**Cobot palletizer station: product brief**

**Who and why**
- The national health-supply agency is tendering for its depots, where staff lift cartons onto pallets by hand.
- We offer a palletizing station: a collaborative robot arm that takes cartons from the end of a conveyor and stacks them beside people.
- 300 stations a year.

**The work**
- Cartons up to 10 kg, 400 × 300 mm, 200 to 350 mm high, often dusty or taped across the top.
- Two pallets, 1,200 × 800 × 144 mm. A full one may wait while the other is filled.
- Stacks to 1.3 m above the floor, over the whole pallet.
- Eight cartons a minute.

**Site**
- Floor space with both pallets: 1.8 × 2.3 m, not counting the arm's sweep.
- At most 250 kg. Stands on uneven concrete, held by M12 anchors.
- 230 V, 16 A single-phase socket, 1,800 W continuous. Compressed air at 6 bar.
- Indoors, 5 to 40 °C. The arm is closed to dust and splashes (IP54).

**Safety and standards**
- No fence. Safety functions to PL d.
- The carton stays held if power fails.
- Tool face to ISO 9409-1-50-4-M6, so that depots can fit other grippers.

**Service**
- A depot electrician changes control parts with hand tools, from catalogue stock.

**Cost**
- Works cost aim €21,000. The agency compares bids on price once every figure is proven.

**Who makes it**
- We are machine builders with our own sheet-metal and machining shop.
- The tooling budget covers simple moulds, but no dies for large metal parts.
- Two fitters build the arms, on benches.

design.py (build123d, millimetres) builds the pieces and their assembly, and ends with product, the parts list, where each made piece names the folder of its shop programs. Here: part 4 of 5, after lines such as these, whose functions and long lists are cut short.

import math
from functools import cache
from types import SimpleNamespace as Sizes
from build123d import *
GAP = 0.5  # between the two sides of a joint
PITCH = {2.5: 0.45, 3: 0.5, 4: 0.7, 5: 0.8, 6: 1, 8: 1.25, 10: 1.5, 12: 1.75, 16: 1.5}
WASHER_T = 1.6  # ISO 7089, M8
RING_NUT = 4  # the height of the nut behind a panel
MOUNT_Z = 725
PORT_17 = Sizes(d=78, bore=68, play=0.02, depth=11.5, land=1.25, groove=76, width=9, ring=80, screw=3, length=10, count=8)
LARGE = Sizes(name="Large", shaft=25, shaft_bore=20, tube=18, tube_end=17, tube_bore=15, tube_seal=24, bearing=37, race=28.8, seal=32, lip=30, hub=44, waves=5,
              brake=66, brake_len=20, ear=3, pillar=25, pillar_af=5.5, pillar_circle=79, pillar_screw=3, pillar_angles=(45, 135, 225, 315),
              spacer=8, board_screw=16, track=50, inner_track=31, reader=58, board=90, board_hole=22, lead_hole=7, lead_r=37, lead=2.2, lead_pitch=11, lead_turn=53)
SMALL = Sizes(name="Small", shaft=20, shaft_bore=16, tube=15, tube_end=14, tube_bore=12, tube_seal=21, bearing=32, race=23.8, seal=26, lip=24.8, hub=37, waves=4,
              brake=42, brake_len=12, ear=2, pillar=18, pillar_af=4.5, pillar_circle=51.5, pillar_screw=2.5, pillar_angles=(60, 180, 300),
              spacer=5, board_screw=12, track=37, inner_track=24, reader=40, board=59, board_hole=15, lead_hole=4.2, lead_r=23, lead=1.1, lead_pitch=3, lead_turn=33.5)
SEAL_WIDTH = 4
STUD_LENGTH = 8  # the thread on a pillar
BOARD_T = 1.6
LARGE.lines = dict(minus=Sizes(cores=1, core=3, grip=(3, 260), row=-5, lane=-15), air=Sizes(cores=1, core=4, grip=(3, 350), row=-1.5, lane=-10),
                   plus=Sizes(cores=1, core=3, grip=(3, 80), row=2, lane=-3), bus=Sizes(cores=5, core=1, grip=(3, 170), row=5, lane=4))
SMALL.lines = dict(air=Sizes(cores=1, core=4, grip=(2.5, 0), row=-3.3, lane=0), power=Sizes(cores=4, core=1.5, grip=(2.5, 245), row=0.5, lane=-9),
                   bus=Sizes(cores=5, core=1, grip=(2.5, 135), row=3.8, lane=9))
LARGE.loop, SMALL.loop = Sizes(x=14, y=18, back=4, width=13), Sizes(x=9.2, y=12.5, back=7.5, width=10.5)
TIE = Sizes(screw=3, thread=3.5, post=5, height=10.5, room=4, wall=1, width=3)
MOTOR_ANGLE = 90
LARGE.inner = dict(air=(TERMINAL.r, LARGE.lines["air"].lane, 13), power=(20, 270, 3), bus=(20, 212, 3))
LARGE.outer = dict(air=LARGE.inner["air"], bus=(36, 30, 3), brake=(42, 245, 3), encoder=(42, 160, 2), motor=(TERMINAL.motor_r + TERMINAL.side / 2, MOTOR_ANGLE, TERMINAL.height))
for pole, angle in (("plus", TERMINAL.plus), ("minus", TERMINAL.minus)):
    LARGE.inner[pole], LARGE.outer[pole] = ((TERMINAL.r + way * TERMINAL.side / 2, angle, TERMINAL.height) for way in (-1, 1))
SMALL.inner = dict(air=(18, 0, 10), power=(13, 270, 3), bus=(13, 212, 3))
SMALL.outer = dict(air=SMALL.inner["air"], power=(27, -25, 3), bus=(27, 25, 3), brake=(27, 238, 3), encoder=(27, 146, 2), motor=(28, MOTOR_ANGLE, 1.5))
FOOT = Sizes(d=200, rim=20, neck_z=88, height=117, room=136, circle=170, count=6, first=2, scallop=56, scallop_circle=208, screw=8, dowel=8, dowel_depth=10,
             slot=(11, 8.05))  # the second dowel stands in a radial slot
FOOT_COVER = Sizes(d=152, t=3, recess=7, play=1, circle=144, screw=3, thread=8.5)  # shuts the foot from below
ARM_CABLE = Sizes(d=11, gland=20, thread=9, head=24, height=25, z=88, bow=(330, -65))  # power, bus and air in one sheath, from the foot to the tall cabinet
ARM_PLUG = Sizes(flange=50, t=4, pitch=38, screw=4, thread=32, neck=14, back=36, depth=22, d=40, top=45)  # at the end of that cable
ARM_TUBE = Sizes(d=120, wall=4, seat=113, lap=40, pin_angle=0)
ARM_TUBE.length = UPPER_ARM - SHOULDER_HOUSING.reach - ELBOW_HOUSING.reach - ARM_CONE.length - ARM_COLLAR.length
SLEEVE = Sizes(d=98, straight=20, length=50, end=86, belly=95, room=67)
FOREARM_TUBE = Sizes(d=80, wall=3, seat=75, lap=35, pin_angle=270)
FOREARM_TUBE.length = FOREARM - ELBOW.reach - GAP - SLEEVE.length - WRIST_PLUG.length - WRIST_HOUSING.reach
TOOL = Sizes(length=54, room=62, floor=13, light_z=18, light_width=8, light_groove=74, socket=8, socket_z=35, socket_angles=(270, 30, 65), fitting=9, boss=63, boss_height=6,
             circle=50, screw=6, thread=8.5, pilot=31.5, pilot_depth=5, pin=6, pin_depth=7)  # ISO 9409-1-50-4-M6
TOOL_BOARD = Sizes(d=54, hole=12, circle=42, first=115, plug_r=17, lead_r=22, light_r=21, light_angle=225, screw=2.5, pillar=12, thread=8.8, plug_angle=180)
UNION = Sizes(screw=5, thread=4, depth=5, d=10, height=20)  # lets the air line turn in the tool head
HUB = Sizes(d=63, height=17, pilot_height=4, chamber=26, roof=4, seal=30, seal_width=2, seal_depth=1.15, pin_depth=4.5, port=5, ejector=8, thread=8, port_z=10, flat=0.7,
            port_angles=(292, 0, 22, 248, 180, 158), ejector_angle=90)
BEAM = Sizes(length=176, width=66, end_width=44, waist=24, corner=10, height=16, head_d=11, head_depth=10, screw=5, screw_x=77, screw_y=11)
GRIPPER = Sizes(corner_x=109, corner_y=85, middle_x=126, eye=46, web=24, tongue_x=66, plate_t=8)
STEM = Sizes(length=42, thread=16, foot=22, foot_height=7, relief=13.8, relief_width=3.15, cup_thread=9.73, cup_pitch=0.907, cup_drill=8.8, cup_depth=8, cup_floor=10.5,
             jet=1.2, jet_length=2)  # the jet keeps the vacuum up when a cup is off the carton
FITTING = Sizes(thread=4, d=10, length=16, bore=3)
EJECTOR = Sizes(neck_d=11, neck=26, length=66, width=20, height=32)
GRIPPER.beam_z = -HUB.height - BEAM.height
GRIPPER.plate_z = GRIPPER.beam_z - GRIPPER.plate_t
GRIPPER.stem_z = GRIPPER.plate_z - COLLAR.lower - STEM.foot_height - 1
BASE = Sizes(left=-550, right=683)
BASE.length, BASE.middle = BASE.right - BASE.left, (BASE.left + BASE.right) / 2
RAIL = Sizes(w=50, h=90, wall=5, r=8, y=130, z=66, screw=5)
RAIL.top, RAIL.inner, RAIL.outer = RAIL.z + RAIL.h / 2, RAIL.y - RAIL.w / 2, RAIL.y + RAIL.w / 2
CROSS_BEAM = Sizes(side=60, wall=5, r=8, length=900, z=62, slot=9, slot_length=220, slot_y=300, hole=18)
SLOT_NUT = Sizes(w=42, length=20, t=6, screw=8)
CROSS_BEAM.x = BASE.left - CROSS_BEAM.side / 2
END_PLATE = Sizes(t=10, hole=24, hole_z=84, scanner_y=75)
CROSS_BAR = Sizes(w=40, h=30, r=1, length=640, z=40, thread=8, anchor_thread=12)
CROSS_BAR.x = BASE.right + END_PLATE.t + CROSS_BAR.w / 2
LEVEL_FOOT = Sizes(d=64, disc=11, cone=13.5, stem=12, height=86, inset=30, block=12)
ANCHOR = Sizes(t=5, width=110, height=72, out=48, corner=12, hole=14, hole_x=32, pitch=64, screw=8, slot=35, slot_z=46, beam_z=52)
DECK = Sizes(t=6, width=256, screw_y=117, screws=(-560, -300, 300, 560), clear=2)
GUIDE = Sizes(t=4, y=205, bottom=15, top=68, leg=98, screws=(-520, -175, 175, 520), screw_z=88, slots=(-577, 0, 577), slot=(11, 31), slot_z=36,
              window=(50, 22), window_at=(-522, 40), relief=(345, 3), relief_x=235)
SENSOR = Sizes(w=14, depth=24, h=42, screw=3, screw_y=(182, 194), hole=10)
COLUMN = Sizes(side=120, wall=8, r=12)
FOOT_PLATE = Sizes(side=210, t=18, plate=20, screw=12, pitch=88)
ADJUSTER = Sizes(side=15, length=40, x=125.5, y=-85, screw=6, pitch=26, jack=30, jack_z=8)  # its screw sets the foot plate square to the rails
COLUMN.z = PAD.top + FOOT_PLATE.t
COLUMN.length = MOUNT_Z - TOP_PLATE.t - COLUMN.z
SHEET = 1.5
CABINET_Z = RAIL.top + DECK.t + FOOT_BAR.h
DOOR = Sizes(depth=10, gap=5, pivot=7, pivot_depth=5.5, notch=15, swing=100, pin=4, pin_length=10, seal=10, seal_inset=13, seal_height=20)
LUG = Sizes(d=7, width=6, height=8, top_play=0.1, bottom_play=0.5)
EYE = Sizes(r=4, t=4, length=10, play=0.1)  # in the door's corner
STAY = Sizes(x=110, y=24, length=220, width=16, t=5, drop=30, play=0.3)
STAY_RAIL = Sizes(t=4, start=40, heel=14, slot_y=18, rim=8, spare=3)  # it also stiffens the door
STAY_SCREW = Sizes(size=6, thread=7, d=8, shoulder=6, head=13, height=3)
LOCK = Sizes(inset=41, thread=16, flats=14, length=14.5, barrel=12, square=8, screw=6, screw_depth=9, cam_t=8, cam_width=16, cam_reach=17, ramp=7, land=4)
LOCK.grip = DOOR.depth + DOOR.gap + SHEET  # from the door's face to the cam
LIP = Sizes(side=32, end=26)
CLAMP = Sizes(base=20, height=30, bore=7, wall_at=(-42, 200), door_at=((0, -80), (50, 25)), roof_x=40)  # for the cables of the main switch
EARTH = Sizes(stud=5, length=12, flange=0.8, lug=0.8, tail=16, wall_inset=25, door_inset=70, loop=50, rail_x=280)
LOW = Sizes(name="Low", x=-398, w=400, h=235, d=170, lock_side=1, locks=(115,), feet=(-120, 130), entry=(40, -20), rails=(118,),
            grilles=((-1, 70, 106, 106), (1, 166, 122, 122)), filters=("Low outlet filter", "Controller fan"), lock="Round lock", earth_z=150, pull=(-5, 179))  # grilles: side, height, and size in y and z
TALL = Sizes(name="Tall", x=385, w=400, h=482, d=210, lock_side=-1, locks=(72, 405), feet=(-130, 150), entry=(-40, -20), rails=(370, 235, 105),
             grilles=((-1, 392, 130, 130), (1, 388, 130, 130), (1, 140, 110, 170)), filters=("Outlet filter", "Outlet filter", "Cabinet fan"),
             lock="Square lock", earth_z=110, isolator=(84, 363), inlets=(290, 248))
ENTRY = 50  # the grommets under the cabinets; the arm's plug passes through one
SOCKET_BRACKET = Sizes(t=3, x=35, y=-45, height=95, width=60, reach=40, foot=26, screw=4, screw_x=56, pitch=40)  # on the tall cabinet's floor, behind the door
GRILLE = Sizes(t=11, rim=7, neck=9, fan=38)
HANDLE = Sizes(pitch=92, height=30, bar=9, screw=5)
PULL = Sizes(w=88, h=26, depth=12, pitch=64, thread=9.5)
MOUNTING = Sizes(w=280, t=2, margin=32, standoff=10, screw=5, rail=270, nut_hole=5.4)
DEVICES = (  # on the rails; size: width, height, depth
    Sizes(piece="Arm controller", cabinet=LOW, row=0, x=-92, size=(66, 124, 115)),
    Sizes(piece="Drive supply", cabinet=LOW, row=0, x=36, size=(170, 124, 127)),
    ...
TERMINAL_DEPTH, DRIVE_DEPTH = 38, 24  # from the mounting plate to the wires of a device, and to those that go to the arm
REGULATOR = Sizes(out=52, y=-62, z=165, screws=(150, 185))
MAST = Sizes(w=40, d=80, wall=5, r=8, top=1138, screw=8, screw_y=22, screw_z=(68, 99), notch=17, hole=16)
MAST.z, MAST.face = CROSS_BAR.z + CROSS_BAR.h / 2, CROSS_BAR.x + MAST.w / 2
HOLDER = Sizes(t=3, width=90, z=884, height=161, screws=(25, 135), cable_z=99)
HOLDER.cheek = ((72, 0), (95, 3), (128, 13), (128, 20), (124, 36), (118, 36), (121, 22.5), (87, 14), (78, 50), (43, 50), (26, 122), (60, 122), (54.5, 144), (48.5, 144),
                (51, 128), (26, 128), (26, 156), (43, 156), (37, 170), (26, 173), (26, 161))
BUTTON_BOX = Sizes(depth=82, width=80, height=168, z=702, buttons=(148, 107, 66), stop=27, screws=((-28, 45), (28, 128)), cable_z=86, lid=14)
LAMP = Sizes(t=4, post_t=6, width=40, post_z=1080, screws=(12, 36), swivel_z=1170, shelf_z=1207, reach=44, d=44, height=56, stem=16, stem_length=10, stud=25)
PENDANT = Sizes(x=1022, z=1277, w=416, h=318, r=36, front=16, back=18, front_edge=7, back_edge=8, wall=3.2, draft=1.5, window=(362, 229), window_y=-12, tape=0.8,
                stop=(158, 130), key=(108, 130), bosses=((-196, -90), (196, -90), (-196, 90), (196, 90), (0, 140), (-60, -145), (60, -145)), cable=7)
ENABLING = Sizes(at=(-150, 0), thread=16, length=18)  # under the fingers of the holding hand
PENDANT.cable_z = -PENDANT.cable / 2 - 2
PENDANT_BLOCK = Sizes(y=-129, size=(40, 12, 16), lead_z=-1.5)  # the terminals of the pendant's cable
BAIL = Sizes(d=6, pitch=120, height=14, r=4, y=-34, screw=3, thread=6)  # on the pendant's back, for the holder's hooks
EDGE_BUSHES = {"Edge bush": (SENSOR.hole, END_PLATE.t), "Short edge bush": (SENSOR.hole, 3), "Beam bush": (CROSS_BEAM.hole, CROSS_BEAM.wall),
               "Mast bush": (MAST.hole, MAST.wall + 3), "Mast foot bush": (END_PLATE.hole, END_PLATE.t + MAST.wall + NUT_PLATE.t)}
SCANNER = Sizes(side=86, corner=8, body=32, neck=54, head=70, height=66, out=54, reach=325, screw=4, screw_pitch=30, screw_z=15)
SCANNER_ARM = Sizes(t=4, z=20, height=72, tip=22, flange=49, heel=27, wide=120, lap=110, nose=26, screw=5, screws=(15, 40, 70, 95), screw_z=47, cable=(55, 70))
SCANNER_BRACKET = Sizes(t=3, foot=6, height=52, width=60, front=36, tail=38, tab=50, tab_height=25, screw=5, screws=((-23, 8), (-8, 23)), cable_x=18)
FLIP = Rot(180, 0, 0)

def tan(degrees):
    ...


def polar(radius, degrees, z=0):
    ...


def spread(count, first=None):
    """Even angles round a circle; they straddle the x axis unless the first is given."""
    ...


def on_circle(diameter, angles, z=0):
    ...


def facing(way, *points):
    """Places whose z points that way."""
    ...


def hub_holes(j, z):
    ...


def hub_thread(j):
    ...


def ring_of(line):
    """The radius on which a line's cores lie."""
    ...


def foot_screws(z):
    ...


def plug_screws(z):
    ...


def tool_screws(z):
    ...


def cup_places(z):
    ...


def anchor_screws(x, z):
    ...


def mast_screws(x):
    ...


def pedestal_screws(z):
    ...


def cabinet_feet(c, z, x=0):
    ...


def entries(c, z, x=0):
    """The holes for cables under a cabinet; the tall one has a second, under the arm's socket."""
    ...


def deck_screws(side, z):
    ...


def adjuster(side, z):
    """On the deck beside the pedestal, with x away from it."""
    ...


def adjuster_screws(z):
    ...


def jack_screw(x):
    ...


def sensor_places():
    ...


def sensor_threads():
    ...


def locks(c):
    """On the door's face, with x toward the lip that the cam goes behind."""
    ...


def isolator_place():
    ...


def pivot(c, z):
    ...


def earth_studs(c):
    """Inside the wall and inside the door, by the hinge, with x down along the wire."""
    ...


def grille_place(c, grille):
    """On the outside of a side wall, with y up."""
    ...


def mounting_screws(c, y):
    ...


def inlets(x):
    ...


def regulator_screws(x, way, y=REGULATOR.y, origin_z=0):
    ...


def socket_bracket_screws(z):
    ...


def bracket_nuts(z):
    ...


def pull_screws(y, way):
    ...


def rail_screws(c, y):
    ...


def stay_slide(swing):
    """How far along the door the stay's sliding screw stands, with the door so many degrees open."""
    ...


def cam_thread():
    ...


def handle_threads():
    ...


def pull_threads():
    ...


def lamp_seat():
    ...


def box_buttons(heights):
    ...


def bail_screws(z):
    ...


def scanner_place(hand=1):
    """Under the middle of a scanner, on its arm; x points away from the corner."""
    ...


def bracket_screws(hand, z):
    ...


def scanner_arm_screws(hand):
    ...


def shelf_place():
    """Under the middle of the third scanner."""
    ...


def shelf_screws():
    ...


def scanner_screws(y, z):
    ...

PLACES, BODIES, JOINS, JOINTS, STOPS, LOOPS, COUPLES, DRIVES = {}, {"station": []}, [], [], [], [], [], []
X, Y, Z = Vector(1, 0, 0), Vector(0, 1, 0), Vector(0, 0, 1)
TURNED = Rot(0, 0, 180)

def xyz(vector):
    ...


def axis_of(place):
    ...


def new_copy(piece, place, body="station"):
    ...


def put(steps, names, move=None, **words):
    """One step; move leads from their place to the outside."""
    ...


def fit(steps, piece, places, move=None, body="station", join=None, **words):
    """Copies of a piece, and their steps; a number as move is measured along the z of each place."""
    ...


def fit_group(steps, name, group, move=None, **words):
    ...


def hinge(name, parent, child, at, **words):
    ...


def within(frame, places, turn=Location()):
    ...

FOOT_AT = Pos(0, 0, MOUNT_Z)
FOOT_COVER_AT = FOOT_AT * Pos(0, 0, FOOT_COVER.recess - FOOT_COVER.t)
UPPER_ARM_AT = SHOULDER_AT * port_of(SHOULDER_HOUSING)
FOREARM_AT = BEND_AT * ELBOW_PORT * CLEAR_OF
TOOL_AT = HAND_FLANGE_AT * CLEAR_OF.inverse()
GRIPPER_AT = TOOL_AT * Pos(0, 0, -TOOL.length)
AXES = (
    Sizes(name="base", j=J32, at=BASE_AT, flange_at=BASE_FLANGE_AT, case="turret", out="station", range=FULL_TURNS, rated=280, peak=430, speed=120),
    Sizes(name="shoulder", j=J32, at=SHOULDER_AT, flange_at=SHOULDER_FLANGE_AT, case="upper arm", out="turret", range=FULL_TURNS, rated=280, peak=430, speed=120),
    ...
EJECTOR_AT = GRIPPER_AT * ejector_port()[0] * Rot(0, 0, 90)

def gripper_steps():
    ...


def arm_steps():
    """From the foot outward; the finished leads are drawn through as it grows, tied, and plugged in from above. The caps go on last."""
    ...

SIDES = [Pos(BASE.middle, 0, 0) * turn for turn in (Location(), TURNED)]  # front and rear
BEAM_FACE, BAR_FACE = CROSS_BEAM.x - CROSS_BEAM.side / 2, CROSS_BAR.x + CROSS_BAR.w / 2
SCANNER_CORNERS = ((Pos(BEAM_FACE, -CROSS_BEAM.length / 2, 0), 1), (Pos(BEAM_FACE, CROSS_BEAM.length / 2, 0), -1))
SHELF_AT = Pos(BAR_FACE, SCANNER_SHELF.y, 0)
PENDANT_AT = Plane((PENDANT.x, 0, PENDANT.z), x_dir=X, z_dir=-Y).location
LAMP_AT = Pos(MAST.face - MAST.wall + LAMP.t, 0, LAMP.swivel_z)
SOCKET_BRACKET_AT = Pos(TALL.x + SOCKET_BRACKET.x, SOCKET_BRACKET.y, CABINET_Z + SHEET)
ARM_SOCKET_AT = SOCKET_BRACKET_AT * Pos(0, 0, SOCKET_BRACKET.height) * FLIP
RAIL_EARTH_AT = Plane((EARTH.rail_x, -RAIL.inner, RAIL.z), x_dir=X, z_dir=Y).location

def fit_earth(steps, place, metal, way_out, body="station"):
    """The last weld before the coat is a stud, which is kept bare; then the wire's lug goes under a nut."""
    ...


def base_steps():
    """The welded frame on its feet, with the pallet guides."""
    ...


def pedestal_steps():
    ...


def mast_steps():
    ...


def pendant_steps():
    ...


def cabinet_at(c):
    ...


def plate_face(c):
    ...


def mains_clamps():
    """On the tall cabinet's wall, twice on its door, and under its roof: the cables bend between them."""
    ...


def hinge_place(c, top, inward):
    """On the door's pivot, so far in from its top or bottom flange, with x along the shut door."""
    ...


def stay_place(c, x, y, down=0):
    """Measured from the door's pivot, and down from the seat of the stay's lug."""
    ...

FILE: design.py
def cabinet_steps(c):
    """The welded box with all that sits in its walls."""
    steps, at = [], cabinet_at(c)
    walls = fit(steps, f"{c.name} walls", at)
    fit(steps, "Clinch standoff", within(at, mounting_screws(c, c.d / 2)), -30, join=(walls, "press"))
    floor = fit(steps, f"{c.name} floor", at, -60, join=(walls, "weld"))
    fit(steps, f"{c.name} foot bar", [at * Pos(x, 0, 0) for x in c.feet], -30, join=(floor, "weld"))
    lid = []
    roof = fit(lid, f"{c.name} roof", at * Pos(0, 0, c.h))
    fit(lid, "Stay lug", stay_place(c, STAY.x, STAY.y), -60, join=(roof, "weld"))
    fit_group(steps, c.name.lower() + " roof", lid, Z * 60)
    JOINS.append([roof, walls, "weld"])
    c.lugs = [fit(steps, "Hinge lug", hinge_place(c, top, EYE.t + play + LUG.height / 2), Y * -30, join=(walls, "weld"))
              for top, play in ((False, LUG.bottom_play), (True, LUG.top_play))]
    fit_earth(steps, at * earth_studs(c)[0], walls, Y * -c.d)
    fit(steps, "Bow handle", at * Pos(0, 0, c.h), 30)
    fit(steps, "Button screw M5x10", within(at, on_circle(HANDLE.pitch, spread(2, 0), c.h - SHEET), FLIP), path=[[0, 0, -50], [0, -c.d, 0]])
    fit(steps, "Grommet", within(at, entries(c, 0), FLIP), 30, join=(floor, "snap"))
    if c is TALL:
        fit(steps, "Clinch nut", within(at, bracket_nuts(0), FLIP), 30, join=(floor, "press"))
        round_lip = [[-70, 0, 0], [0, -c.d, 0]]
        for piece, outside, inside in zip(("Mains inlet", "Network socket"), inlets(c.w / 2), inlets(c.w / 2 - SHEET - RING_NUT)):
            fit(steps, piece, at * outside, 40)
            fit(steps, "Ring nut M20", at * inside, path=round_lip)
        fit(steps, "Filter regulator", at * Pos(c.w / 2 + REGULATOR.out, REGULATOR.y, REGULATOR.z), X * 60)
        fit(steps, "Button screw M5x10", within(at, regulator_screws(c.w / 2 - SHEET, -1)), path=round_lip)
    return steps


def panel_steps(c):
    """The mounting plate with its rails, and the devices that snap on."""
    steps, at = [], cabinet_at(c) * Pos(0, plate_face(c), 0)
    plate = fit(steps, f"{c.name} mounting plate", at * Pos(0, MOUNTING.t, 0))
    fit(steps, "Clinch nut", within(at, rail_screws(c, MOUNTING.t), FLIP), 30, join=(plate, "press"))
    rails = [fit(steps, "DIN rail", at * Pos(0, 0, z), Y * -30) for z in c.rails]
    fit(steps, "Button screw M4x6", within(at, rail_screws(c, -1)), 30)
    for d in (d for d in DEVICES if d.cabinet is c):
        fit(steps, d.piece, at * Pos(d.x, 0, c.rails[d.row]), Y * -60, join=(rails[d.row], "snap"))
    return steps


def door_body(c):
    return c.name.lower() + " door"


def fit_stay(steps, c, rail):
    """The arm lies on the head of its pivot screw, and its other screw goes in through the rail's slot."""
    body, down = c.name.lower() + " stay", STAY_SCREW.shoulder - 0.1
    pivot_at, slide_at = stay_place(c, STAY.x, STAY.y, down), stay_place(c, stay_slide(0), STAY_RAIL.slot_y, down)
    fit(steps, "Stay arm", Plane(pivot_at.position, x_dir=slide_at.position - pivot_at.position, z_dir=Z).location, Y * 40, body)
    screw = fit(steps, "Shoulder screw", slide_at * FLIP, 25, body)
    hinge(body, "station", body, pivot_at)
    LOOPS.append({"between": [door_body(c), body], "type": "slot", "at": xyz(slide_at.position), "axis": xyz(Z), "along": xyz(X)})
    STOPS.append({"joint": door_body(c), "at": DOOR.swing, "between": [screw, rail]})


def door_steps(c):
    """The door with its seal, locks and switch; it opens once its locks are turned, as far as its stay lets it."""
    steps, at, face, body = [], cabinet_at(c), -c.d / 2, door_body(c)
    door = fit(steps, f"{c.name} door", at, body=body)
    fit(steps, "Door eye", [hinge_place(c, top, EYE.t / 2) for top in (False, True)], Y * 30, body, (door, "weld"))
    rail = fit(steps, "Stay rail", stay_place(c, 0, 0, 1.5 * STAY_SCREW.shoulder) * Rot(0, 90 - 90 * c.lock_side, 0), Y * 40, body, (door, "weld"))
    fit_earth(steps, at * earth_studs(c)[1], door, Z * c.h, body)
    fit(steps, f"{c.name} door seal", at * Pos(0, face + SHEET, c.h / 2), Y * 40, body, (door, "glue"))
    names = [f"{c.name.lower()} lock {k + 1}" for k in range(len(c.locks))]
    hinge(body, "station", body, at * pivot(c, 0) * (FLIP if c.lock_side > 0 else Location()), range=[0, DOOR.swing], after=dict.fromkeys(names, 90), holds_by="hand")
    fit_stay(steps, c, rail)
    for name, place in zip(names, within(at, locks(c))):
        lock = [new_copy(c.lock, place, body), new_copy(c.lock + " barrel", place, name)]
        put(steps, lock, Y * -40)
        fit(steps, "Ring nut M16", place * Pos(0, 0, -SHEET - RING_NUT), -40, body)
        fit(steps, "Lock cam", place, -40, name)
        fit(steps, "Button screw M6x8", place * Pos(0, 0, -LOCK.grip - LOCK.cam_t) * FLIP, 40, name)
        hinge(name, body, name, place, range=[0, 90], holds_by=lock)
    if c is TALL:
        place = at * isolator_place()
        handle = [new_copy("Isolator plate", place, body), new_copy("Isolator knob", place, "main switch")]
        put(steps, handle, Y * -40)
        fit(steps, "Isolator switch", place, -60, body)
        fit(steps, "Cable clamp", mains_clamps()[1:3], 40, body, (door, "glue"))
        hinge("main switch", body, "main switch", place, range=[0, 90], holds_by=handle)
    else:
        fit(steps, "Door pull", at * Plane((c.pull[0], face, c.pull[1]), x_dir=X, z_dir=-Y).location, 30, body)
        fit(steps, "Button screw M4x10", within(at, pull_screws(face + SHEET, 1)), 40, body)
    return steps


def fit_cabinet(steps, c):
    at, name = cabinet_at(c), c.name.lower()
    fit_group(steps, name + " cabinet", cabinet_steps(c), Z * 60)
    fit(steps, "Button screw M6x20", within(at, cabinet_feet(c, SHEET)), path=[[0, 0, 60], [0, -3 * c.d, 0]])
    fit_group(steps, name + " panel", panel_steps(c), Y * -(c.d + 40))
    fit(steps, "Button screw M5x10", within(at, mounting_screws(c, plate_face(c))), 3 * c.d)
    if c is TALL:
        for place, sheet in zip(mains_clamps()[::3], ("Tall walls-1", "Tall roof-1")):
            fit(steps, "Cable clamp", place, join=(sheet, "glue"), path=[xyz(axis_of(place) * 50), [0, -c.d, 0]])
        socket, over_lip = [], [[0, 0, LIP.end + 10], [0, -c.d, 0]]
        fit(socket, "Socket bracket", SOCKET_BRACKET_AT)
        fit(socket, "Arm socket", ARM_SOCKET_AT, 40)
        fit(socket, "Button screw M4x8", within(ARM_SOCKET_AT, plug_screws(ARM_PLUG.t)), 40)
        fit_group(steps, "arm socket", socket, path=over_lip)
        fit(steps, "Button screw M4x8", within(SOCKET_BRACKET_AT, socket_bracket_screws(SOCKET_BRACKET.t)), path=over_lip)
    fit_group(steps, name + " door", door_steps(c), path=[[-12 * c.lock_side, 0, 0], [0, -100, 0]])
    fit(steps, "Door pin", at * pivot(c, SHEET), join=(c.lugs[0], "press"), path=[[0, 0, -DOOR.pin_length - SHEET - 0.5], [0, -60, 0]])
    fit(steps, "Door pin", at * pivot(c, c.h - SHEET - DOOR.pin_length), 30, join=(c.lugs[1], "press"))
    free = STAY_SCREW.shoulder + STAY_SCREW.thread + 0.5
    way = [[80, 0, 0], [0, 100, 0], [80, 0, 0]] if c is TALL else [[0, 25, 0], [c.w, 0, 0]]
    fit(steps, "Shoulder screw", stay_place(c, STAY.x, STAY.y) * FLIP, path=[[0, 0, -free], *way])
    for piece, grille in zip(c.filters, c.grilles):
        fit(steps, piece, at * grille_place(c, grille), 60, join=(f"{c.name} walls-1", "snap"))


def scanner_steps(carrier, carrier_at, at, hand):
    """A scanner on its stand, screwed to the arm or shelf that carries it."""
    unit, stand, b = [], [], SCANNER_BRACKET
    name = fit(unit, carrier, carrier_at)
    foot = fit(stand, "Scanner foot", at)
    bracket = fit(stand, "Scanner bracket", at, 100, join=(foot, "weld"))
    fit(stand, "Short edge bush", at * Pos(b.cable_x, 0, b.height - b.t) * FLIP, join=(bracket, "press"), path=[[0, 0, -15], xyz(Plane(at).y_dir * b.width)])
    fit_group(unit, f"scanner stand {len(PLACES['Scanner foot'])}", stand, Z * 100)
    fit(unit, "Button screw M5x10", within(at, bracket_screws(hand, -SCANNER_ARM.t), FLIP), 30)
    put(unit, [new_copy(piece, at * Pos(0, 0, b.height)) for piece in ("Scanner", "Scanner window")], Z * 60)
    fit(unit, "Button screw M4x8", within(at, scanner_screws(SCANNER.side / 2 + 0.2 + b.t, b.height)), 30)
    return unit, name


def fit_scanners(steps):
    y, z = SCANNER_ARM.cable
    for (corner, hand), side, piece in zip(SCANNER_CORNERS, ("front", "rear"), ("Scanner arm", "Mirrored scanner arm")):
        unit, arm = scanner_steps(piece, corner, corner * scanner_place(hand), hand)
        fit_group(steps, side + " scanner", unit, X * -80)
        fit(steps, "Button screw M5x10", within(corner, scanner_arm_screws(hand)), 80)
        fit(steps, "Edge bush", within(corner, facing(-X, (-SCANNER_ARM.t, hand * y, z))), 80, join=(arm, "press"))
    fit_group(steps, "mast scanner", scanner_steps("Scanner shelf", SHELF_AT, SHELF_AT * shelf_place(), 1)[0], X * 80)
    fit(steps, "Button screw M5x10", within(SHELF_AT, shelf_screws()), 80)


def station_steps():
    steps = base_steps()
    fit_group(steps, "pedestal", pedestal_steps(), Z * 60)
    for place in pedestal_screws(COLUMN.z):
        fit(steps, "Socket screw M12x35", place, 150)
    fit_group(steps, "mast", mast_steps(), X * 100)
    fit(steps, "Socket screw M8x25", facing(-X, *mast_screws(BASE.right)), 40)
    fit(steps, "Mast foot bush", facing(-X, (BASE.right, 0, END_PLATE.hole_z)), 40, join=("End plate-1", "press"))
    # The station's cables, and a draw cord up the column, are laid in the tray before the decks close it.
    for piece, side in (("Left deck", -1), ("Right deck", 1)):
        fit(steps, piece, Pos(0, 0, RAIL.top), 60)
        fit(steps, "Button screw M5x12", deck_screws(side, RAIL.top + DECK.t), 30)
        place = adjuster(side, RAIL.top + DECK.t)
        fit(steps, "Adjusting block", place, 40)
        fit(steps, "Button screw M6x20", within(place, adjuster_screws(ADJUSTER.side)), 40)
        fit(steps, "Socket screw M6x30", within(place, jack_screw(FOOT_PLATE.side / 2 + ADJUSTER.jack - ADJUSTER.x)), 40)
    for c in (LOW, TALL):
        fit_cabinet(steps, c)
    fit_scanners(steps)
    for at, z in ((Pos(BEAM_FACE, 0, 0) * TURNED, ANCHOR.beam_z), (Pos(BAR_FACE, 0, 0), CROSS_BAR.z)):
        fit(steps, "Anchor tab", at, Plane(at).x_dir * 60)
        fit(steps, "Washer M8", within(at, anchor_screws(ANCHOR.t, z)), 40)
        fit(steps, "Socket screw M8x16", within(at, anchor_screws(ANCHOR.t + WASHER_T, z)), 40)
    # While the arm hangs over the pedestal, a cord draws its plug down the column, under the deck and up into the tall cabinet.
    # It is screwed home, and later checked or undone, through the cabinet's door.
    socket = ARM_SOCKET_AT.position
    fit(steps, "Arm plug", ARM_SOCKET_AT, path=[[0, 0, ARM_CABLE.z - socket.Z], [-socket.X, -socket.Y, 0], [0, 0, MOUNT_Z]])
    fit_group(steps, "arm", arm_steps(), Z * 60)
    for place in foot_screws(MOUNT_Z + FOOT.rim):
        way_out = [xyz(Z * 40), xyz(Vector(place.position.X, place.position.Y, 0))]
        fit(steps, "Washer M8", place, path=way_out)
        fit(steps, "Socket screw M8x30", place * Pos(0, 0, WASHER_T), path=way_out)
    fit_group(steps, "gripper", gripper_steps(), Z * -60)
    fit(steps, "Socket screw M6x30", within(GRIPPER_AT, tool_screws(GRIPPER.beam_z + BEAM.head_depth), FLIP), 80, "hand")
    fit_group(steps, "pendant", pendant_steps(), Y * -100)
    return steps


# ================================================================ cables and air lines
CABLE_BEND = 3.1  # radius over diameter
MOUTH_BEND = 12.5  # of all lines, out of a cable tube
AIR_WAVE = 24  # the slack of the air line, to each side in the two link tubes
GROMMET_WAYS = [(16, a) for a in spread(10)] + [(7, a) for a in spread(4)]  # radius and angle of each line under the tall cabinet
TUBE_RISE = 48  # of the gripper's tubes over their fittings
COLOURS = dict(power="dark grey rubber", plus="red rubber", minus="black rubber", bus="purple rubber", air="#2f7fd6 plastic", mains="grey rubber", signal="black rubber", earth="green rubber")


def bends(corners, radius):
    """Body, point and direction at both ends of each bend, for straight runs from corner to corner; a corner may have a radius of its own."""
    points = [corner[1] for corner in corners]
    ways = [(b - a).normalized() for a, b in zip(points, points[1:])]
    marks = [(corners[0][0], points[0], ways[0])]
    for (body, point, own), before, after in zip(corners[1:], ways, ways[1:]):
        reach = (own or radius) * tan(before.get_angle(after) / 2)
        marks += [(body, point - before * reach, before), (body, point + after * reach, after)]
    marks.append((corners[-1][0], points[-1], ways[-1]))
    return [mark for mark, following in zip(marks, marks[1:]) if (following[1] - mark[1]).length > 0.1] + marks[-1:]


def drawn(d, kind, marks):
    return {"d": d, "finish": COLOURS[kind], "through": [[body, xyz(point), xyz(way)] for body, point, way in marks]}


def cable(d, kind, corners, radius=0):
    return drawn(d, kind, bends(corners, radius or CABLE_BEND * d))


def cores(line, kind, corners):
    """The loose cores of a line, side by side round its way."""
    marks = bends(corners, CABLE_BEND * line.core + ring_of(line))
    sides = [Plane((0, 0, 0), z_dir=marks[0][2]).x_dir * ring_of(line)]
    for (_, _, a), (_, _, b) in zip(marks, marks[1:]):
        sides.append(sides[-1] - (a + b) * sides[-1].dot(b) / (1 + a.dot(b)))
    return [drawn(line.core, kind, [(body, point + side.rotate(Axis((0, 0, 0), way), angle), way) for (body, point, way), side in zip(marks, sides)])
            for angle in spread(line.cores)]


def on(body, frame, *points, radius=0):
    return [(body, (frame * Pos(*point)).position, radius) for point in points]


def fixed(*points):
    return on("station", Location(), *points)


def behind_tie(a, kind):
    """In the output flange's frame: the corner where a line turns away behind its tie."""
    loop = a.j.loom.loop
    turn = loop.x - a.j.loom.lines[kind].row
    return Vector(loop.x + turn, loop.back - turn, -a.j.web - TIE.height)


def shaft_way(a, kind):
    """Through the tie, round the slack loop, up the cable tube and through the grip, to the line's inner end on the board. It twists between tie and grip."""
    j, loop, line, (x, y, z) = a.j, a.j.loom.loop, a.j.loom.lines[kind], behind_tie(a, kind)
    (reach, angle, height), top, turn = j.rear.inner[kind], j.board_z + BOARD_T, loop.x - line.row
    out = lambda *points, **words: on(a.out, a.flange_at, *points, **words)
    return (out((x, y, z)) + out((x, loop.y + turn, z), (line.row, loop.y + turn, z), radius=turn) + out((line.row, 0, z), (line.row, 0, j.hub_t), radius=MOUTH_BEND)
            + on(a.case, a.at, polar(*line.grip, j.ring_z), polar(*line.grip, top + height), polar(reach, angle, top + height)))


def rim_way(a, kind, z):
    """From the line's outer end on the board, over the rim and down beside the motor to a height in the window."""
    j, (reach, angle, height) = a.j, a.j.rear.outer[kind]
    level = j.board_z + BOARD_T + height
    return on(a.case, a.at, polar(reach, angle, level), polar(j.beside, angle, level), polar(j.beside, j.rear.lines[kind].lane, z))


def port_way(a, kind):
    """Toward the link in the port, each line at its own height."""
    return rim_way(a, kind, a.j.port_z + 4 * list(a.j.rear.lines).index(kind))


def window_way(a, b, kind):
    """From the board of joint a, through its window, to the board of joint b, whose flange is in its port."""
    _, y, z = behind_tie(b, kind)
    return rim_way(a, kind, a.j.port_z + a.j.port.bore / 4) + on(b.out, b.flange_at, (5.5, y, z)) + shaft_way(b, kind)


def foot_way(kind):
    """From the end of the sheath in the gland, through the foot to the board of the base."""
    base, grip, end = AXES[0], LARGE.lines[kind].grip, FOOT_COVER.recess - FOOT_COVER.t + ARM_CABLE.thread
    return (on("station", FOOT_AT, polar(*grip, end), polar(*grip, end + 20)) + on("station", base.flange_at, behind_tie(base, kind) - Z * 30)
            + shaft_way(base, kind))


def arm_cables():
    """Power and bus from board to board; only the bus goes on to the tool head, with a sixth core as that board's return."""
    base, shoulder, elbow, roll, pitch, spin = AXES
    hops = [(LARGE.lines[kind], kind, way) for kind in ("plus", "minus", "bus")
            for way in (foot_way(kind), window_way(base, shoulder, kind), port_way(shoulder, kind) + port_way(elbow, kind)[::-1])]
    hops += [(SMALL.lines[kind], kind, way) for kind in ("power", "bus")
             for way in (shaft_way(elbow, kind)[::-1] + shaft_way(roll, kind), port_way(roll, kind)[:2] + port_way(pitch, kind)[::-1], window_way(spin, pitch, kind))]
    plug, (x, _, z) = polar(TOOL_BOARD.plug_r, TOOL_BOARD.plug_angle, TOOL.floor - TOOL.length + TOOL_BOARD.pillar + BOARD_T - GAP), behind_tie(spin, "bus")
    to_tool = shaft_way(spin, "bus")[:0:-1] + on("hand", spin.flange_at, (x, -UNION.d, z), (plug.X, -UNION.d, z), (plug.X, plug.Y, z), plug)
    hops.append((Sizes(cores=6, core=SMALL.lines["bus"].core), "bus", to_tool))
    return [core for hop in hops for core in cores(*hop)]


def air_lines():
    """One length from the foot to the rotary union in the tool head, which spares it the last joint's twist; a short one from there to the outlet."""
    base, shoulder, elbow, roll, pitch, spin = AXES
    d, floor = LARGE.lines["air"].core, TOOL.floor - TOOL.length
    wave = lambda body, frame, length: on(body, frame, *((0, side * AIR_WAVE, length * (k + 2) / 7) for k, side in enumerate((0, 1, -1, 0))))
    way = (foot_way("air")[:-1] + window_way(base, shoulder, "air")[1:-1] + port_way(shoulder, "air")[1:] + wave("upper arm", UPPER_ARM_AT, ARM_TUBE.length)
           + port_way(elbow, "air")[:0:-1] + shaft_way(elbow, "air")[-2::-1] + shaft_way(roll, "air")[:-1]
           + wave("forearm", FOREARM_AT * Pos(0, 0, SLEEVE.length), FOREARM_TUBE.length) + port_way(pitch, "air")[:0:-1] + window_way(spin, pitch, "air")[-2:0:-1]
           + shaft_way(spin, "air")[-2:-4:-1] + on("hand", TOOL_AT, (0, 0, floor + UNION.height + 6), (0, 0, floor + UNION.height)))
    outlet = on("hand", TOOL_AT, *(polar(radius, TOOL.socket_angles[2], -TOOL.socket_z) for radius in (UNION.d / 2, TOOL.room / 2 + 1)))
    return [cable(d, "air", way), cable(d, "air", outlet)]


def joint_leads(a):
    """Three motor phases, the brake and the encoders' flat lead, each round the board's rim to its plug on top."""
    j, r = a.j, a.j.rear
    reader, brake_z = j.reader_z + BOARD_T / 2, j.carrier_end + r.ear + 2

    def round_rim(kind, x=0):
        reach, angle, height = r.outer[kind]
        level = j.board_z + BOARD_T + height
        return [polar(radius, angle, z) + X * x for radius, z in ((r.lead_turn, reader), (r.lead_turn, level), (reach, level))]

    leads = [(r.lead, [polar(r.lead_r, MOTOR_ANGLE, z) + X * k * r.lead for z in (j.stator_z + j.stator_len, j.carrier_end + 5)] + round_rim("motor", k * r.lead_pitch)) for k in (-1, 0, 1)]
    leads.append((1.2, [polar(r.brake / 2 + out, r.outer["brake"][1], brake_z) for out in (0, 5)] + round_rim("brake")))
    leads.append((1, [polar(r.reader / 2, r.outer["encoder"][1], reader)] + round_rim("encoder")))
    return [cable(d, "signal", on(a.case, a.at, *points)) for d, points in leads]

def tool_leads():
    """Wires to their plugs on the tool board: two each from button and light, and four from the socket (24 V, valve, vacuum switch, return)."""
    t, board, light_z = TOOL_BOARD, TOOL.floor - TOOL.length + TOOL_BOARD.pillar, -TOOL.light_z - TOOL.light_width / 2
    pair, four = (-0.6, 0.6), (-1.8, -0.6, 0.6, 1.8)
    leads = [(angle, row, (TOOL.room / 2, -TOOL.socket_z), (t.lead_r, -TOOL.socket_z), (t.lead_r, board)) for angle, row in zip(TOOL.socket_angles, (pair, four))]
    leads.append((t.light_angle, pair, (TOOL.light_groove / 2, light_z), (t.light_r, light_z), (t.light_r, board + BOARD_T)))
    return [cable(1, "signal", on("hand", TOOL_AT * Rot(0, 0, angle), *((r, y, z) for r, z in points))) for angle, row, *points in leads for y in row]


def panel_leads():
    """From button to button in the box, and from the pendant's terminals to its stop button, key, enabling switch and computer."""
    b, p, back = BUTTON_BOX, PENDANT, BUTTON_BOX.depth - 20
    heights, box = sorted((*b.buttons, b.stop)), Pos(MAST.face, 0, b.z)
    leads = [on("station", box, (back, 7, z0 + 4), (back - 14, 7, z0 + 4), (back - 14, 7, z1 - 4), (back, 7, z1 - 4)) for z0, z1 in zip(heights, heights[1:])]
    t, (width, depth, _) = PENDANT_BLOCK, PENDANT_BLOCK.size
    for (x, y), d, row in ((p.stop, 22, -3), (p.key, 16, 3), (ENABLING.at, ENABLING.thread, 0)):
        leads.append(on("station", PENDANT_AT * Pos(0, 0, t.lead_z), (math.copysign(width / 2, x), t.y + row, 0), (x, t.y + row, 0), (x, y - d / 2, 0)))
    leads.append(on("station", PENDANT_AT * Pos(0, 0, t.lead_z), (0, t.y + depth / 2, 0), (0, p.window_y - p.window[1] / 2 + 20, 0)))
    return [cable(3, "signal", lead) for lead in leads]


def gripper_lines():
    """A tube from the hub to each cup; air and valve signal from the tool head to the ejector."""
    lines, top, reach = [], GRIPPER.stem_z + STEM.length + FITTING.length, HUB.d / 2 - HUB.flat + FITTING.length
    for angle, cup in zip(HUB.port_angles, cup_places(top)):
        end = cup.position
        points = (polar(reach, angle, -HUB.port_z), polar(reach + 13, angle, -HUB.port_z), end + Z * TUBE_RISE, end)
        lines.append(cable(6, "air", on("hand", GRIPPER_AT, *points), 19))
    for kind, angle, straight, x, drop, d in (("air", TOOL.socket_angles[2], 5, -27, 11, 4), ("signal", TOOL.socket_angles[1], 17, -48, 18, 3)):
        z, out = TOOL.length - TOOL.socket_z, PORT_17.d / 2 + TOOL.fitting
        inlet = (GRIPPER_AT.inverse() * EJECTOR_AT * Pos(x, EJECTOR.height - drop, EJECTOR.neck)).position
        lines.append(cable(d, kind, on("hand", GRIPPER_AT, polar(out, angle, z), polar(out + straight, angle, z), inlet)))
    return lines


def terminal(piece, end, dx=0, k=0, depth=TERMINAL_DEPTH):
    """A device's terminal above (1) or below (-1), in the product's frame."""
    d = [d for d in DEVICES if d.piece == piece][k]
    return (cabinet_at(d.cabinet) * Pos(d.x + dx, plate_face(d.cabinet) - depth, d.cabinet.rails[d.row] + end * d.size[1] / 2)).position


def link(d, kind, a, b, level):
    """From one terminal to another, along a level between them or beyond both."""
    return cable(d, kind, fixed(a, (a.X, a.Y, level), (b.X, b.Y, level), b))


def down_from(c, start, place, z):
    """From a terminal under a device, through the cabinet's grommet, to a level under the deck; place is a radius and an angle in the grommet."""
    hole = Vector(c.x + c.entry[0], c.entry[1], 0) + polar(*place)
    level = (start.Z + CABINET_Z) / 2
    return fixed(start, (start.X, start.Y, level), (hole.X, hole.Y, level), (hole.X, hole.Y, z))


def earth_wires():
    """From the inlet to the earth terminals, from there to each cabinet and the base, and in a slack loop to each door."""
    tail = lambda place, side=0: (place * Pos(EARTH.tail, 1.6 * side, EARTH.flange + 2)).position
    inlet, top = (cabinet_at(TALL) * inlets(TALL.w / 2 - 12)[0]).position + Y * 5.5, terminal("Terminal strip", 1, 85)
    rail = tail(RAIL_EARTH_AT)
    to_rail = down_from(TALL, terminal("Terminal strip", -1, 48), GROMMET_WAYS[-1], rail.Z)
    wires = [fixed(inlet, inlet - X * 15, top + Z * 35, top), to_rail + fixed((to_rail[-1][1].X, rail.Y, rail.Z), rail)]
    for c, source in ((TALL, terminal("Terminal strip", -1, 105)), (LOW, terminal("Drive supply", -1, -40))):
        wall, door = within(cabinet_at(c), earth_studs(c))
        feed, start, end, drop = tail(wall, -c.lock_side), tail(wall, c.lock_side), tail(door), Z * EARTH.loop
        level = source.Z - 16
        wires += [fixed(source, (source.X, source.Y, level), (feed.X, feed.Y, level), feed), fixed(start, start - drop) + on(door_body(c), Location(), end - drop, end)]
    return [cable(3, "earth", wire) for wire in wires]


def drive_links():
    """The 48 V of motors and brakes through the tall cabinet: terminals, breaker, both contactors, chopper, terminals."""
    t, row = lambda *words: terminal(*words, depth=DRIVE_DEPTH), CABINET_Z + TALL.rails[1]
    runs = ((t("Terminal strip", 1, -40), t("Drive breaker", -1)), (t("Contactor", 1, 16, 1), t("Brake chopper", -1, -16)), (t("Brake chopper", -1), t("Terminal strip", 1, 92)))
    return [*(cable(6, "power", fixed(*ends)) for ends in runs),
            link(6, "power", t("Drive breaker", 1), t("Contactor", 1), row + 66), link(6, "power", t("Contactor", -1), t("Contactor", -1, 0, 1), row - 64)]


def socket_leads():
    """Power, bus and air to the back of the arm's socket, the safety controller's CAN pair to the terminals, and the arm's cable from its plug to the foot."""
    back = lambda x, y: (ARM_SOCKET_AT * Pos(x, y, -ARM_PLUG.depth)).position
    strip = lambda x: terminal("Terminal strip", 1, x, depth=DRIVE_DEPTH)
    air = (cabinet_at(TALL) * Pos(TALL.w / 2, REGULATOR.y, REGULATOR.z + 2.5)).position
    inlet, plug, c = back(6, 6), (ARM_SOCKET_AT * Pos(0, 0, ARM_PLUG.top)).position, ARM_CABLE
    gland = FOOT_COVER_AT.position + Z * c.thread
    return [link(6, "power", strip(50), back(3, -6), strip(50).Z + 22), link(3, "bus", strip(10), back(-8, 0), strip(10).Z + 22),
            cable(3, "bus", fixed(terminal("Safety controller", -1, 12, depth=DRIVE_DEPTH), strip(-68))),
            cable(4, "air", fixed(air, air - X * 25, (inlet.X, inlet.Y, air.Z), inlet)),
            cable(c.d, "power", fixed(plug, (plug.X, plug.Y, c.z), (*c.bow, c.z), (0, 0, c.z), gland))]


def station_cables():
    t, strip, row = terminal, lambda k: terminal("Terminal strip", -1, 16 * k - 96), [CABINET_Z + z for z in TALL.rails]
    drive_strip, ways = lambda x: terminal("Terminal strip", -1, x, depth=DRIVE_DEPTH), iter(GROMMET_WAYS)
    at, wall, door = cabinet_at(TALL), TALL.w / 2, -TALL.d / 2 + SHEET
    switch = (at * Pos(TALL.isolator[0], door + CLAMP.height, TALL.isolator[1])).position
    inlet, breaker = (at * inlets(wall - 12)[0]).position, t("Circuit breaker", 1)
    hinged = lambda *points: on(door_body(TALL), Location(), *points)
    on_wall, _, on_door, on_roof = ((place * Pos(0, 0, CLAMP.height)).position for place in mains_clamps())
    sag, dip = on_wall - Z * 45, on_door - Z * 55
    cables = [cable(7, "mains", fixed(inlet, inlet - X * 35, on_wall + Z * 35, sag) + hinged((switch.X, switch.Y, sag.Z), switch - Z * 30)),
              cable(7, "mains", hinged(switch + Z * 30, switch + Z * 58, on_door + Z * 33, dip)
                    + fixed(dip + Y * 60, (dip.X, dip.Y + 60, on_roof.Z), (dip.X, on_roof.Y, on_roof.Z), (breaker.X, breaker.Y, on_roof.Z), breaker)),
              link(4, "mains", t("Circuit breaker", -1, -10), t("Control supply", -1, 10), row[0] - 76),
              link(4, "mains", t("Circuit breaker", -1, 4), t("Terminal strip", 1, 30), row[0] - 60),
              cable(4, "signal", fixed(t("Control supply", -1, -12), t("Safety controller", 1, -12))),
              link(3, "signal", t("Safety controller", 1, 14), t("Contactor", 1, -16), row[1] + 61),
              link(3, "signal", t("Safety controller", 1, 6), t("Contactor", 1, -16, 1), row[1] + 66),
              cable(7, "signal", fixed(t("Safety controller", -1), t("Terminal strip", 1, -80))),
              *drive_links()]
    network = (at * inlets(wall - 12)[1]).position
    upper = t("Terminal strip", 1, 100)
    cables.append(cable(5, "signal", fixed(network, network - X * 40, (upper.X, upper.Y, network.Z - 40), upper)))
    for c, device in ((LOW, t("Arm controller", 1, 20)), (TALL, t("Terminal strip", 1, 70))):
        fan = (cabinet_at(c) * grille_place(c, c.grilles[-1]) * Pos(0, 52, -GRILLE.fan)).position
        cables.append(cable(3, "signal", fixed(device, (device.X, device.Y, fan.Z + 2), (fan.X - 20, fan.Y, fan.Z), fan)))
    between = ((7, "signal", strip(1), t("Arm controller", -1, 15), 60), (7, "mains", strip(0), t("Drive supply", -1, -20), 45),
               (6, "power", drive_strip(-40), t("Drive supply", -1, 60), 74))
    for k, (d, kind, start, end, z) in enumerate(between):
        cables.append(cable(d, kind, down_from(TALL, start, next(ways), z) + down_from(LOW, end, (12, 210 + 60 * k), z)[::-1]))
    cables += socket_leads() + arm_cables() + air_lines()

    foot, mouth = CROSS_BAR.x + 6, CROSS_BAR.x - 9
    lamp = (LAMP_AT * lamp_seat()[0]).position - Z * LAMP.stem_length
    holder_z, box_z, grip = HOLDER.z + HOLDER.cable_z, BUTTON_BOX.z + BUTTON_BOX.cable_z, (PENDANT_AT * Pos(0, -PENDANT.h / 2, PENDANT.cable_z)).position
    stop_z = BUTTON_BOX.z + BUTTON_BOX.stop
    up_mast = ((PENDANT.cable, 0, ((mouth, 0, holder_z), (MAST.face + 40, 0, holder_z), (grip.X, grip.Y, holder_z + 16), grip + Z * 24)),
               (6, -7.5, ((mouth + 3, -9, box_z - 80), (mouth + 3, 0, box_z), (MAST.face + 22, 0, box_z), (MAST.face + 30, -3, stop_z), (MAST.face + BUTTON_BOX.depth - 22, -3, stop_z))),
               (3, 7, ((foot - 3, 12, MAST.top - 100), (lamp.X + 7, 7, MAST.top), (lamp.X + 7, 7, lamp.Z - 22), (lamp.X, 0, lamp.Z - 8), lamp)))
    for k, (d, y, rest) in enumerate(up_mast):
        cables.append(cable(d, "signal", down_from(TALL, strip(10 + k), next(ways), END_PLATE.hole_z) + fixed((BASE.right - 60, y, END_PLATE.hole_z), (foot, y, END_PLATE.hole_z), *rest)))

    (y, z), b = SCANNER_ARM.cable, SCANNER_BRACKET
    low, into_scanner = SCANNER_ARM.z + SCANNER_ARM.t + b.foot + 4, ((b.cable_x, 0, b.foot + 4), (b.cable_x, 0, b.height))
    runs = [fixed((BASE.left + 60, hand * -3, CROSS_BEAM.z), (CROSS_BEAM.x, hand * -3, CROSS_BEAM.z))
            + on("station", corner, (CROSS_BEAM.side / 2 - 8, hand * y, z), (-14, hand * y, z), (-9, 0, low), (-9, hand * (55 - SCANNER.reach), low))
            + on("station", corner * scanner_place(hand), *into_scanner) for corner, hand in SCANNER_CORNERS]
    runs.append(fixed(*((x, END_PLATE.scanner_y, END_PLATE.hole_z) for x in (BASE.right - 60, CROSS_BAR.x - 4)))
                + on("station", SHELF_AT * shelf_place(), (-b.tail - 8, 0, b.foot + 4), *into_scanner))
    for k, run in enumerate(runs):
        cables.append(cable(4, "signal", down_from(TALL, strip(2 + k), next(ways), CROSS_BEAM.z + 10 * k - 30) + run))
    for k, sensor in enumerate(side * place for side in SIDES for place in sensor_places()):
        drop = GUIDE.slot_z - GUIDE.top + GUIDE.t
        inward = on("station", sensor, (0, sum(SENSOR.screw_y) / 2 - RAIL.inner + 25, drop), (0, SENSOR.depth / 2 - 2, drop))
        cables.append(cable(4, "signal", down_from(TALL, strip(5 + k), next(ways), GUIDE.slot_z) + inward))
    return cables + earth_wires() + [lead for a in AXES for lead in joint_leads(a)] + tool_leads() + panel_leads() + gripper_lines()


# ================================================================ the list of pieces
GREY, WHITE, YELLOW, BLUE, BRIGHT = "#949494 paint", "#ececec paint", "#dcc934 paint", "#1d4a96 rubber", "aluminium"
MILD, SHEET_STEEL, WROUGHT, STRONG, CAST = "mild steel S235", "steel DC01", "aluminium 6061-T6", "aluminium 7075-T6", "aluminium A356"


def made(material, finish, *names, **words):
    return {name: {"folder": name.lower().replace(" ", "_"), "material": material, "finish": finish, **words} for name in names}


def bought(name, grams, finish, material="steel", **words):
    return {"bought": name, "grams": grams, "finish": finish, "material": material, **words}


def thread(male, size, start, end, pitch=None):
    return {"male": male, "d": size, "pitch": pitch or PITCH[size], "from": xyz(Vector(start)), "to": xyz(Vector(end))}


def stud(size, length, pitch=None):
    return [thread(True, size, (0, 0, 0), (0, 0, -length), pitch)]


def tapped(places, size, depth, pitch=None):
    return [thread(False, size, p.position, p.position - axis_of(p) * depth, pitch) for p in places]


def gear_pieces(j, masses):
    """Masses from the catalogue, for the reducer's parts."""
    size, unit = j.size, f"strain wave reducer with output bearing and inner seal, size {j.size}, {j.ratio}:1"
    parts = ("Wave generator", "Flexspline", "Circular spline", "Output bearing outer ring", "Output bearing inner ring")
    pieces = {f"{part} {size}": bought(unit, grams, "steel") for part, grams in zip(parts, masses)}
    pieces[f"Output bearing inner ring {size}"]["threads"] = tapped([p * FLIP for p in hub_holes(j, j.hub_t)], j.screw, hub_thread(j))
    return {**pieces, f"Tube seal {size}": bought(unit, 1, "black rubber", "rubber NBR"),
            f"Output seal {size}": bought(f"axial lip seal {j.bore} x {j.seal} x 3", round(j.seal / 50), "black rubber", "rubber NBR"),
            **made(WROUGHT, BRIGHT, f"Motor shield {size}", f"Motor carrier {size}"), **made("stainless steel 304", "steel", f"Cable tube {size}")}


def joint_pieces(j, motor, torque, watts, per_amp):
    """Masses from the catalogue, for stator and rotor; per_amp is the winding's torque for each ampere of a phase's peak."""
    size, kit = j.size, f"frameless servo motor {j.stator} x {j.stator_len}, 48 V {watts} W, {torque} N m, {per_amp} N m/A"
    return {f"Stator {size}": bought(kit, motor[0], "copper"), f"Rotor {size}": bought(kit, motor[1], "blackened steel"),
            **made(STRONG, BRIGHT, f"Output flange {size}"), **made("steel C45", "blackened steel", f"Rotor shaft {size}"), **made("PC-ABS", "#ececec plastic", f"Cap {size}"),
            **made("foam", "#b4b4b4 rubber", f"Gasket {size}"), **made("silicone", BLUE, f"Joint ring {size}")}


def brake_pieces(name, r, holding, grams):
    """A brake holds what its motor is rated for, and so stays under the reducer's momentary peak."""
    brake = f"spring-applied brake {r.brake} mm, 48 V {round(r.brake / 7)} W, {holding} N m"
    return {f"{name} brake": bought(brake, grams, "zinc steel"), f"{name} brake disc": bought(brake, round(grams / 8), "blackened steel")}


def pillar_piece(r, height):
    return bought(f"hexagon pillar M{r.pillar_screw} x {height}, male and female", round(0.005 * height * r.pillar_af ** 2, 1), "brass", "brass",
                  threads=stud(r.pillar_screw, STUD_LENGTH) + tapped([Pos(0, 0, height)], r.pillar_screw, STUD_LENGTH))


def rear_pieces(r, bearing):
    n = r.name
    return {f"{n} bearing inner ring": {"bought": bearing}, f"{n} bearing outer ring": {"bought": bearing},
            f"{n} cable bush": bought(f"plastic cable bush, {r.tube_bore} mm bore", 0.5, "white plastic", "PA6"),
            f"{n} cable tie": bought(f"cable tie on a post with M3 stud, for a {r.loop.width} mm loom", 0.5, "white plastic", "PA6", threads=stud(TIE.screw, TIE.thread)),
            f"{n} wave spring": bought(f"wave spring washer for a {r.bearing} mm bore", 0.5, "steel", "spring steel", flexible=True),
            f"{n} tube bush": bought(f"flanged bush of oiled sintered bronze, {r.tube_end} mm bore", 2, "brass", "bronze"),
            f"{n} shaft seal": bought(f"rotary shaft seal {r.shaft} x {r.seal} x {SEAL_WIDTH}", 2, "black rubber", "rubber NBR"),
            f"{n} pillar": pillar_piece(r, r.pillar), f"{n} board spacer": bought(f"spacer sleeve for M{r.pillar_screw}, {r.spacer} long", 0.2, "white plastic", "PA6"),
            f"{n} motor encoder ring": bought(f"magnetic code ring {r.track} mm on its hub", round(r.track / 2), "blackened steel"),
            f"{n} output encoder ring": bought(f"magnetic code ring {r.inner_track} mm", round(r.inner_track / 5), "blackened steel"),
            f"{n} encoder reader": bought(f"read board {r.reader} mm for two absolute magnetic encoders, each on its own SPI, 3.3 V 0.2 W", round(r.reader / 7), "green plastic", "FR4"),
            **made("FR4", "green plastic", f"{n} drive board")}


def screw_pieces():
    standards = {"Socket screw": "ISO4762", "Button screw": "ISO7380", "Countersunk screw": "ISO10642"}
    screws = {name: {"bought": name.replace(kind, standard)} for name in PLACES for kind, standard in standards.items() if name.startswith(kind)}
    for name in ("Button screw M5x10", "Button screw M8x12"):
        screws[name]["finish"] = "yellow zinc steel"
    return screws


def station_pieces():
    black, grey, pale = "black plastic", "#858585 plastic", "#c9c6b8 plastic"
    cabinets = [f"{c.name} {part}" for c in (LOW, TALL) for part in ("walls", "roof", "floor", "door")]
    isolator, scanner = "rotary handle for a main switch, red on yellow, lockable", "safety laser scanner 24 V 4 W, PL d"
    lock = lambda c: f"quarter-turn cabinet lock M16 with detents and {c.lock.split()[0].lower()} rosette"
    return {
        **made(MILD, GREY, "Base rail", "Cross beam", "Cross bar", "End plate", "Foot block", "Anchor tab", "Pedestal pad", "Foot plate", "Column", "Gusset", "Top plate",
               "Mast", "Nut plate", "Left deck", "Right deck", "Low foot bar", "Tall foot bar", "Pallet guide", "Pendant holder", "Holder cheek", "Cable hook", "Lamp post", "Lamp bracket"),
        **made(SHEET_STEEL, GREY, "Side cover", "Cable tray", *cabinets),
        **made("galvanised steel DX51D", "zinc steel", "Low mounting plate", "Tall mounting plate"),
        **made(MILD, YELLOW, "Scanner arm", "Mirrored scanner arm", "Scanner shelf", "Scanner foot", "Scanner bracket"),
        **made(MILD, GREY, "Stay lug", "Stay rail"), **made(MILD, "zinc steel", "Stay arm", "Socket bracket"),
        **made(MILD, "blackened steel", "Adjusting block"),
        **made("PC-ABS", grey, "Pendant front", "Pendant back"),
        "Levelling foot": bought("levelling foot M12 x 72, disc 64", 330, "#6d7074 paint", threads=[thread(True, 12, (0, 0, LEVEL_FOOT.cone), (0, 0, LEVEL_FOOT.height))]),
        "Lock nut M12": {"bought": "ISO4035 M12"}, "Washer M8": {"bought": "ISO7089 M8"}, "Foot dowel": {"bought": "ISO2338 8x20"}, "Door pin": {"bought": "ISO2338 4x10"},
        "Slot nut": bought("slot nut M8, 42 x 20 x 6", 37, "zinc steel", threads=tapped([Location()], SLOT_NUT.screw, SLOT_NUT.t)),
        "Arm socket": bought("hybrid panel socket M32: 2 poles 48 V 50 A, 6 signal poles, air 4 mm", 110, "steel", "zinc",
                             threads=[thread(True, ARM_PLUG.thread, (0, 0, ARM_PLUG.t), (0, 0, ARM_PLUG.t + ARM_PLUG.neck), 1.5)]),
        "Arm plug": bought("hybrid cable plug M32: 2 poles 48 V 50 A, 6 signal poles, air 4 mm", 90, "steel", "zinc",
                           threads=tapped([Pos(0, 0, ARM_PLUG.t + 2) * FLIP], ARM_PLUG.thread, ARM_PLUG.neck - 2, 1.5)),
        "Clinch nut": {"bought": "CLINCH M4"}, "Clinch standoff": {"bought": "STANDOFF M5x10"}, "Tapping screw": {"bought": "TAPPING 3.5x13"},
        "Pallet sensor": bought("diffuse photoelectric sensor 24 V 0.5 W", 25, black, "ABS", threads=tapped(sensor_threads(), SENSOR.screw, 8)),
        "Earth stud": bought("weld stud M5 x 12 for an earth wire", 2, "copper", MILD, threads=[thread(True, EARTH.stud, (0, 0, EARTH.flange), (0, 0, EARTH.length))]),
        "Earth lug": bought("toothed ring terminal M5 for earth wires", 2, "steel", "copper"), "Earth nut": {"bought": "ISO4032 M5"}, "Cable gland": {"bought": "GLAND M16"},
        "Hinge lug": bought("weld-on hinge lug for a 4 mm pin", 4, GREY, MILD), "Door eye": bought("weld-on door eye for a 4 mm pin", 3, GREY, MILD),
        "Shoulder screw": bought("low-head shoulder screw 8 x 6, thread M6 x 7", 7, "zinc steel", threads=stud(STAY_SCREW.size, STAY_SCREW.thread)),
        **{f"{c.name} door seal": bought(f"self-adhesive foam door seal for {c.w} x {c.h}", round(c.h / 10), "black rubber", "foam") for c in (LOW, TALL)},
        **{c.lock: bought(lock(c), 20, "#a8a8a8 paint", "zinc", threads=stud(LOCK.thread, LOCK.length)) for c in (LOW, TALL)},
        **{c.lock + " barrel": bought(lock(c), 14, "#5c6066 paint", "zinc", threads=tapped(cam_thread(), LOCK.screw, LOCK.screw_depth)) for c in (LOW, TALL)},
        "Lock cam": bought("ramped cam for a quarter-turn lock, 17 mm reach", 12, "zinc steel", "zinc"),
        "Cable clamp": bought("self-adhesive cable standoff with tie, 30 high", 2, "white plastic", "PA6"),
        "Bow handle": bought("bow handle, 92 mm centres", 45, "#80858c paint", "aluminium", threads=tapped(handle_threads(), HANDLE.screw, 10)),
        "Door pull": bought("shell pull, 64 mm centres", 25, "#9a9a9a plastic", "PA6", threads=tapped(pull_threads(), 4, PULL.thread)),
        **{name: bought(f"rubber cable bush for a {hole} mm hole, {length} long", 1, "black rubber", "rubber EPDM") for name, (hole, length) in EDGE_BUSHES.items()},
        "Grommet": bought(f"rubber grommet for a {ENTRY} mm hole", 8, "black rubber", "rubber EPDM"),
        "Controller fan": bought("snap-in filter fan 122 mm, 24 V 4 W", 260, "#4a4a4a plastic", "ABS"),
        "Cabinet fan": bought("snap-in filter fan 110 x 170, 24 V 4 W", 300, black, "ABS"),
        "Outlet filter": bought("snap-in outlet filter 130 mm", 90, "#6e6e6e plastic", "ABS"),
        "Low outlet filter": bought("snap-in outlet filter 106 mm", 60, "#6e6e6e plastic", "ABS"),
        "Mains inlet": bought("mains panel connector M20, 230 V 16 A, 2 poles and earth", 40, black, "PA6", threads=stud(20, 12, 1.5)),
        "Network socket": bought("Ethernet panel socket M20", 30, black, "PA6", threads=stud(20, 12, 1.5)),
        **{f"Ring nut M{size}": bought(f"ring nut M{size} x 1.5", 2, black, "PA6", threads=tapped([Pos(0, 0, RING_NUT)], size, RING_NUT, 1.5)) for size in (16, 20, 22)},
        "Filter regulator": bought("filter regulator G1/4 with gauge, 10 bar", 520, "#9c9c9c paint", "aluminium", threads=tapped(regulator_screws(-REGULATOR.out, -1, 0, REGULATOR.z), 5, 10)),
        "Isolator plate": bought(isolator, 30, "#e0c020 plastic", "PA6", threads=stud(22, 12, 1.5)), "Isolator knob": bought(isolator, 20, "#ef4f48 plastic", "PA6"),
        "Isolator switch": bought("main switch 2 poles, 230 V 20 A", 130, grey, "PA6", threads=tapped([Pos(0, 0, -SHEET)], 22, 14 - SHEET, 1.5)),
        "DIN rail": bought("DIN rail EN 60715 35 x 7.5, 270 long", 95, "zinc steel"),
        "Arm controller": bought("robot controller for DIN rail, CAN master, 24 V 25 W", 900, "dark grey plastic", "PC"),
        "Brake chopper": bought("brake chopper with resistor and soft start for DIN rail, 48 V 100 W", 550, grey, "PC"),
        "Drive supply": bought("power supply for DIN rail, 230 V to 48 V 31 A, 47 A for 4 s", 3000, pale, "PC"),
        "Control supply": bought("power supply for DIN rail, 230 V to 24 V 10 A", 600, pale, "PC"),
        "Circuit breaker": bought("circuit breaker 2 poles, 230 V C16", 240, "white plastic", "PA6"),
        "Drive breaker": bought("DC circuit breaker 1 pole, 60 V B32", 120, "white plastic", "PA6"),
        "Safety controller": bought("robot safety controller, two channels, PL d, with safe CAN for speed, position and force limits, 24 V 5 W", 300, "#e0c020 plastic", "PA6"),
        "Contactor": bought("DC contactor, 2 poles 60 V 50 A, with mirror contact, coil 24 V 5 W", 520, grey, "PA6"),
        "Terminal strip": bought("terminal strip with earth and 48 V terminals, 1 and 4 A fuses, and 24 V inputs and outputs", 700, grey, "PA6"),
        "Button box": bought("control box for four M22 buttons", 380, pale, "PC", threads=tapped(box_buttons((*BUTTON_BOX.buttons, BUTTON_BOX.stop)), 22, 4, 1.5)),
        "Push button": bought("push button M22, 24 V", 30, "#b5b2a4 plastic", "PA6", threads=stud(22, 20, 1.5)),
        "Stop button": bought("emergency stop button M22, 2 NC contacts, 24 V", 55, "#e8391d plastic", "PA6", threads=stud(22, 22, 1.5)),
        "Key switch": bought("mode key switch M16, 24 V", 25, black, "PA6", threads=stud(16, 18)),
        "Enabling switch": bought("three-position enabling switch M16, 2 channels, 24 V", 12, black, "PA6", threads=stud(ENABLING.thread, ENABLING.length)),
        "Pendant terminals": bought("self-adhesive terminal block, 16 poles, 24 V", 10, grey, "PA6"),
        "Clamp knob": bought("star knob M6 x 25", 30, "#5c6066 plastic", "PA6", threads=stud(6, LAMP.stud)),
        "Signal lamp": bought("LED dome lamp M16, three colours, 24 V 2 W", 60, "#dedcd2 plastic", "PC", threads=stud(LAMP.stem, LAMP.stem_length)),
        "Touch display": bought("open-frame touch panel computer 17 inch, 24 V 20 W", 1400, "#dcdde0 plastic", "glass"),
        "Display tape": bought("frame of acrylic foam tape, 0.8 thick", 4, "black rubber", "foam"),
        "Pendant bail": bought("round bar handle 6 mm, 120 mm centres, 14 high", 30, "steel", "stainless steel 304", threads=tapped(bail_screws(-PENDANT.back), BAIL.screw, BAIL.thread)),
        "Strain relief": bought("cable sleeve for a 7 mm cable", 3, "black rubber", "rubber"),
        "Cord grip": bought("cord grip bar, 18 mm centres", 1, "white plastic", "PA6-GF30"),
        "Scanner": bought(scanner, 380, "#3c3c3c paint", "aluminium", threads=tapped(scanner_screws(SCANNER.side / 2 + 0.2, 0), SCANNER.screw, 8)),
        "Scanner window": bought(scanner, 70, "#484848 plastic", "PC"),
    }
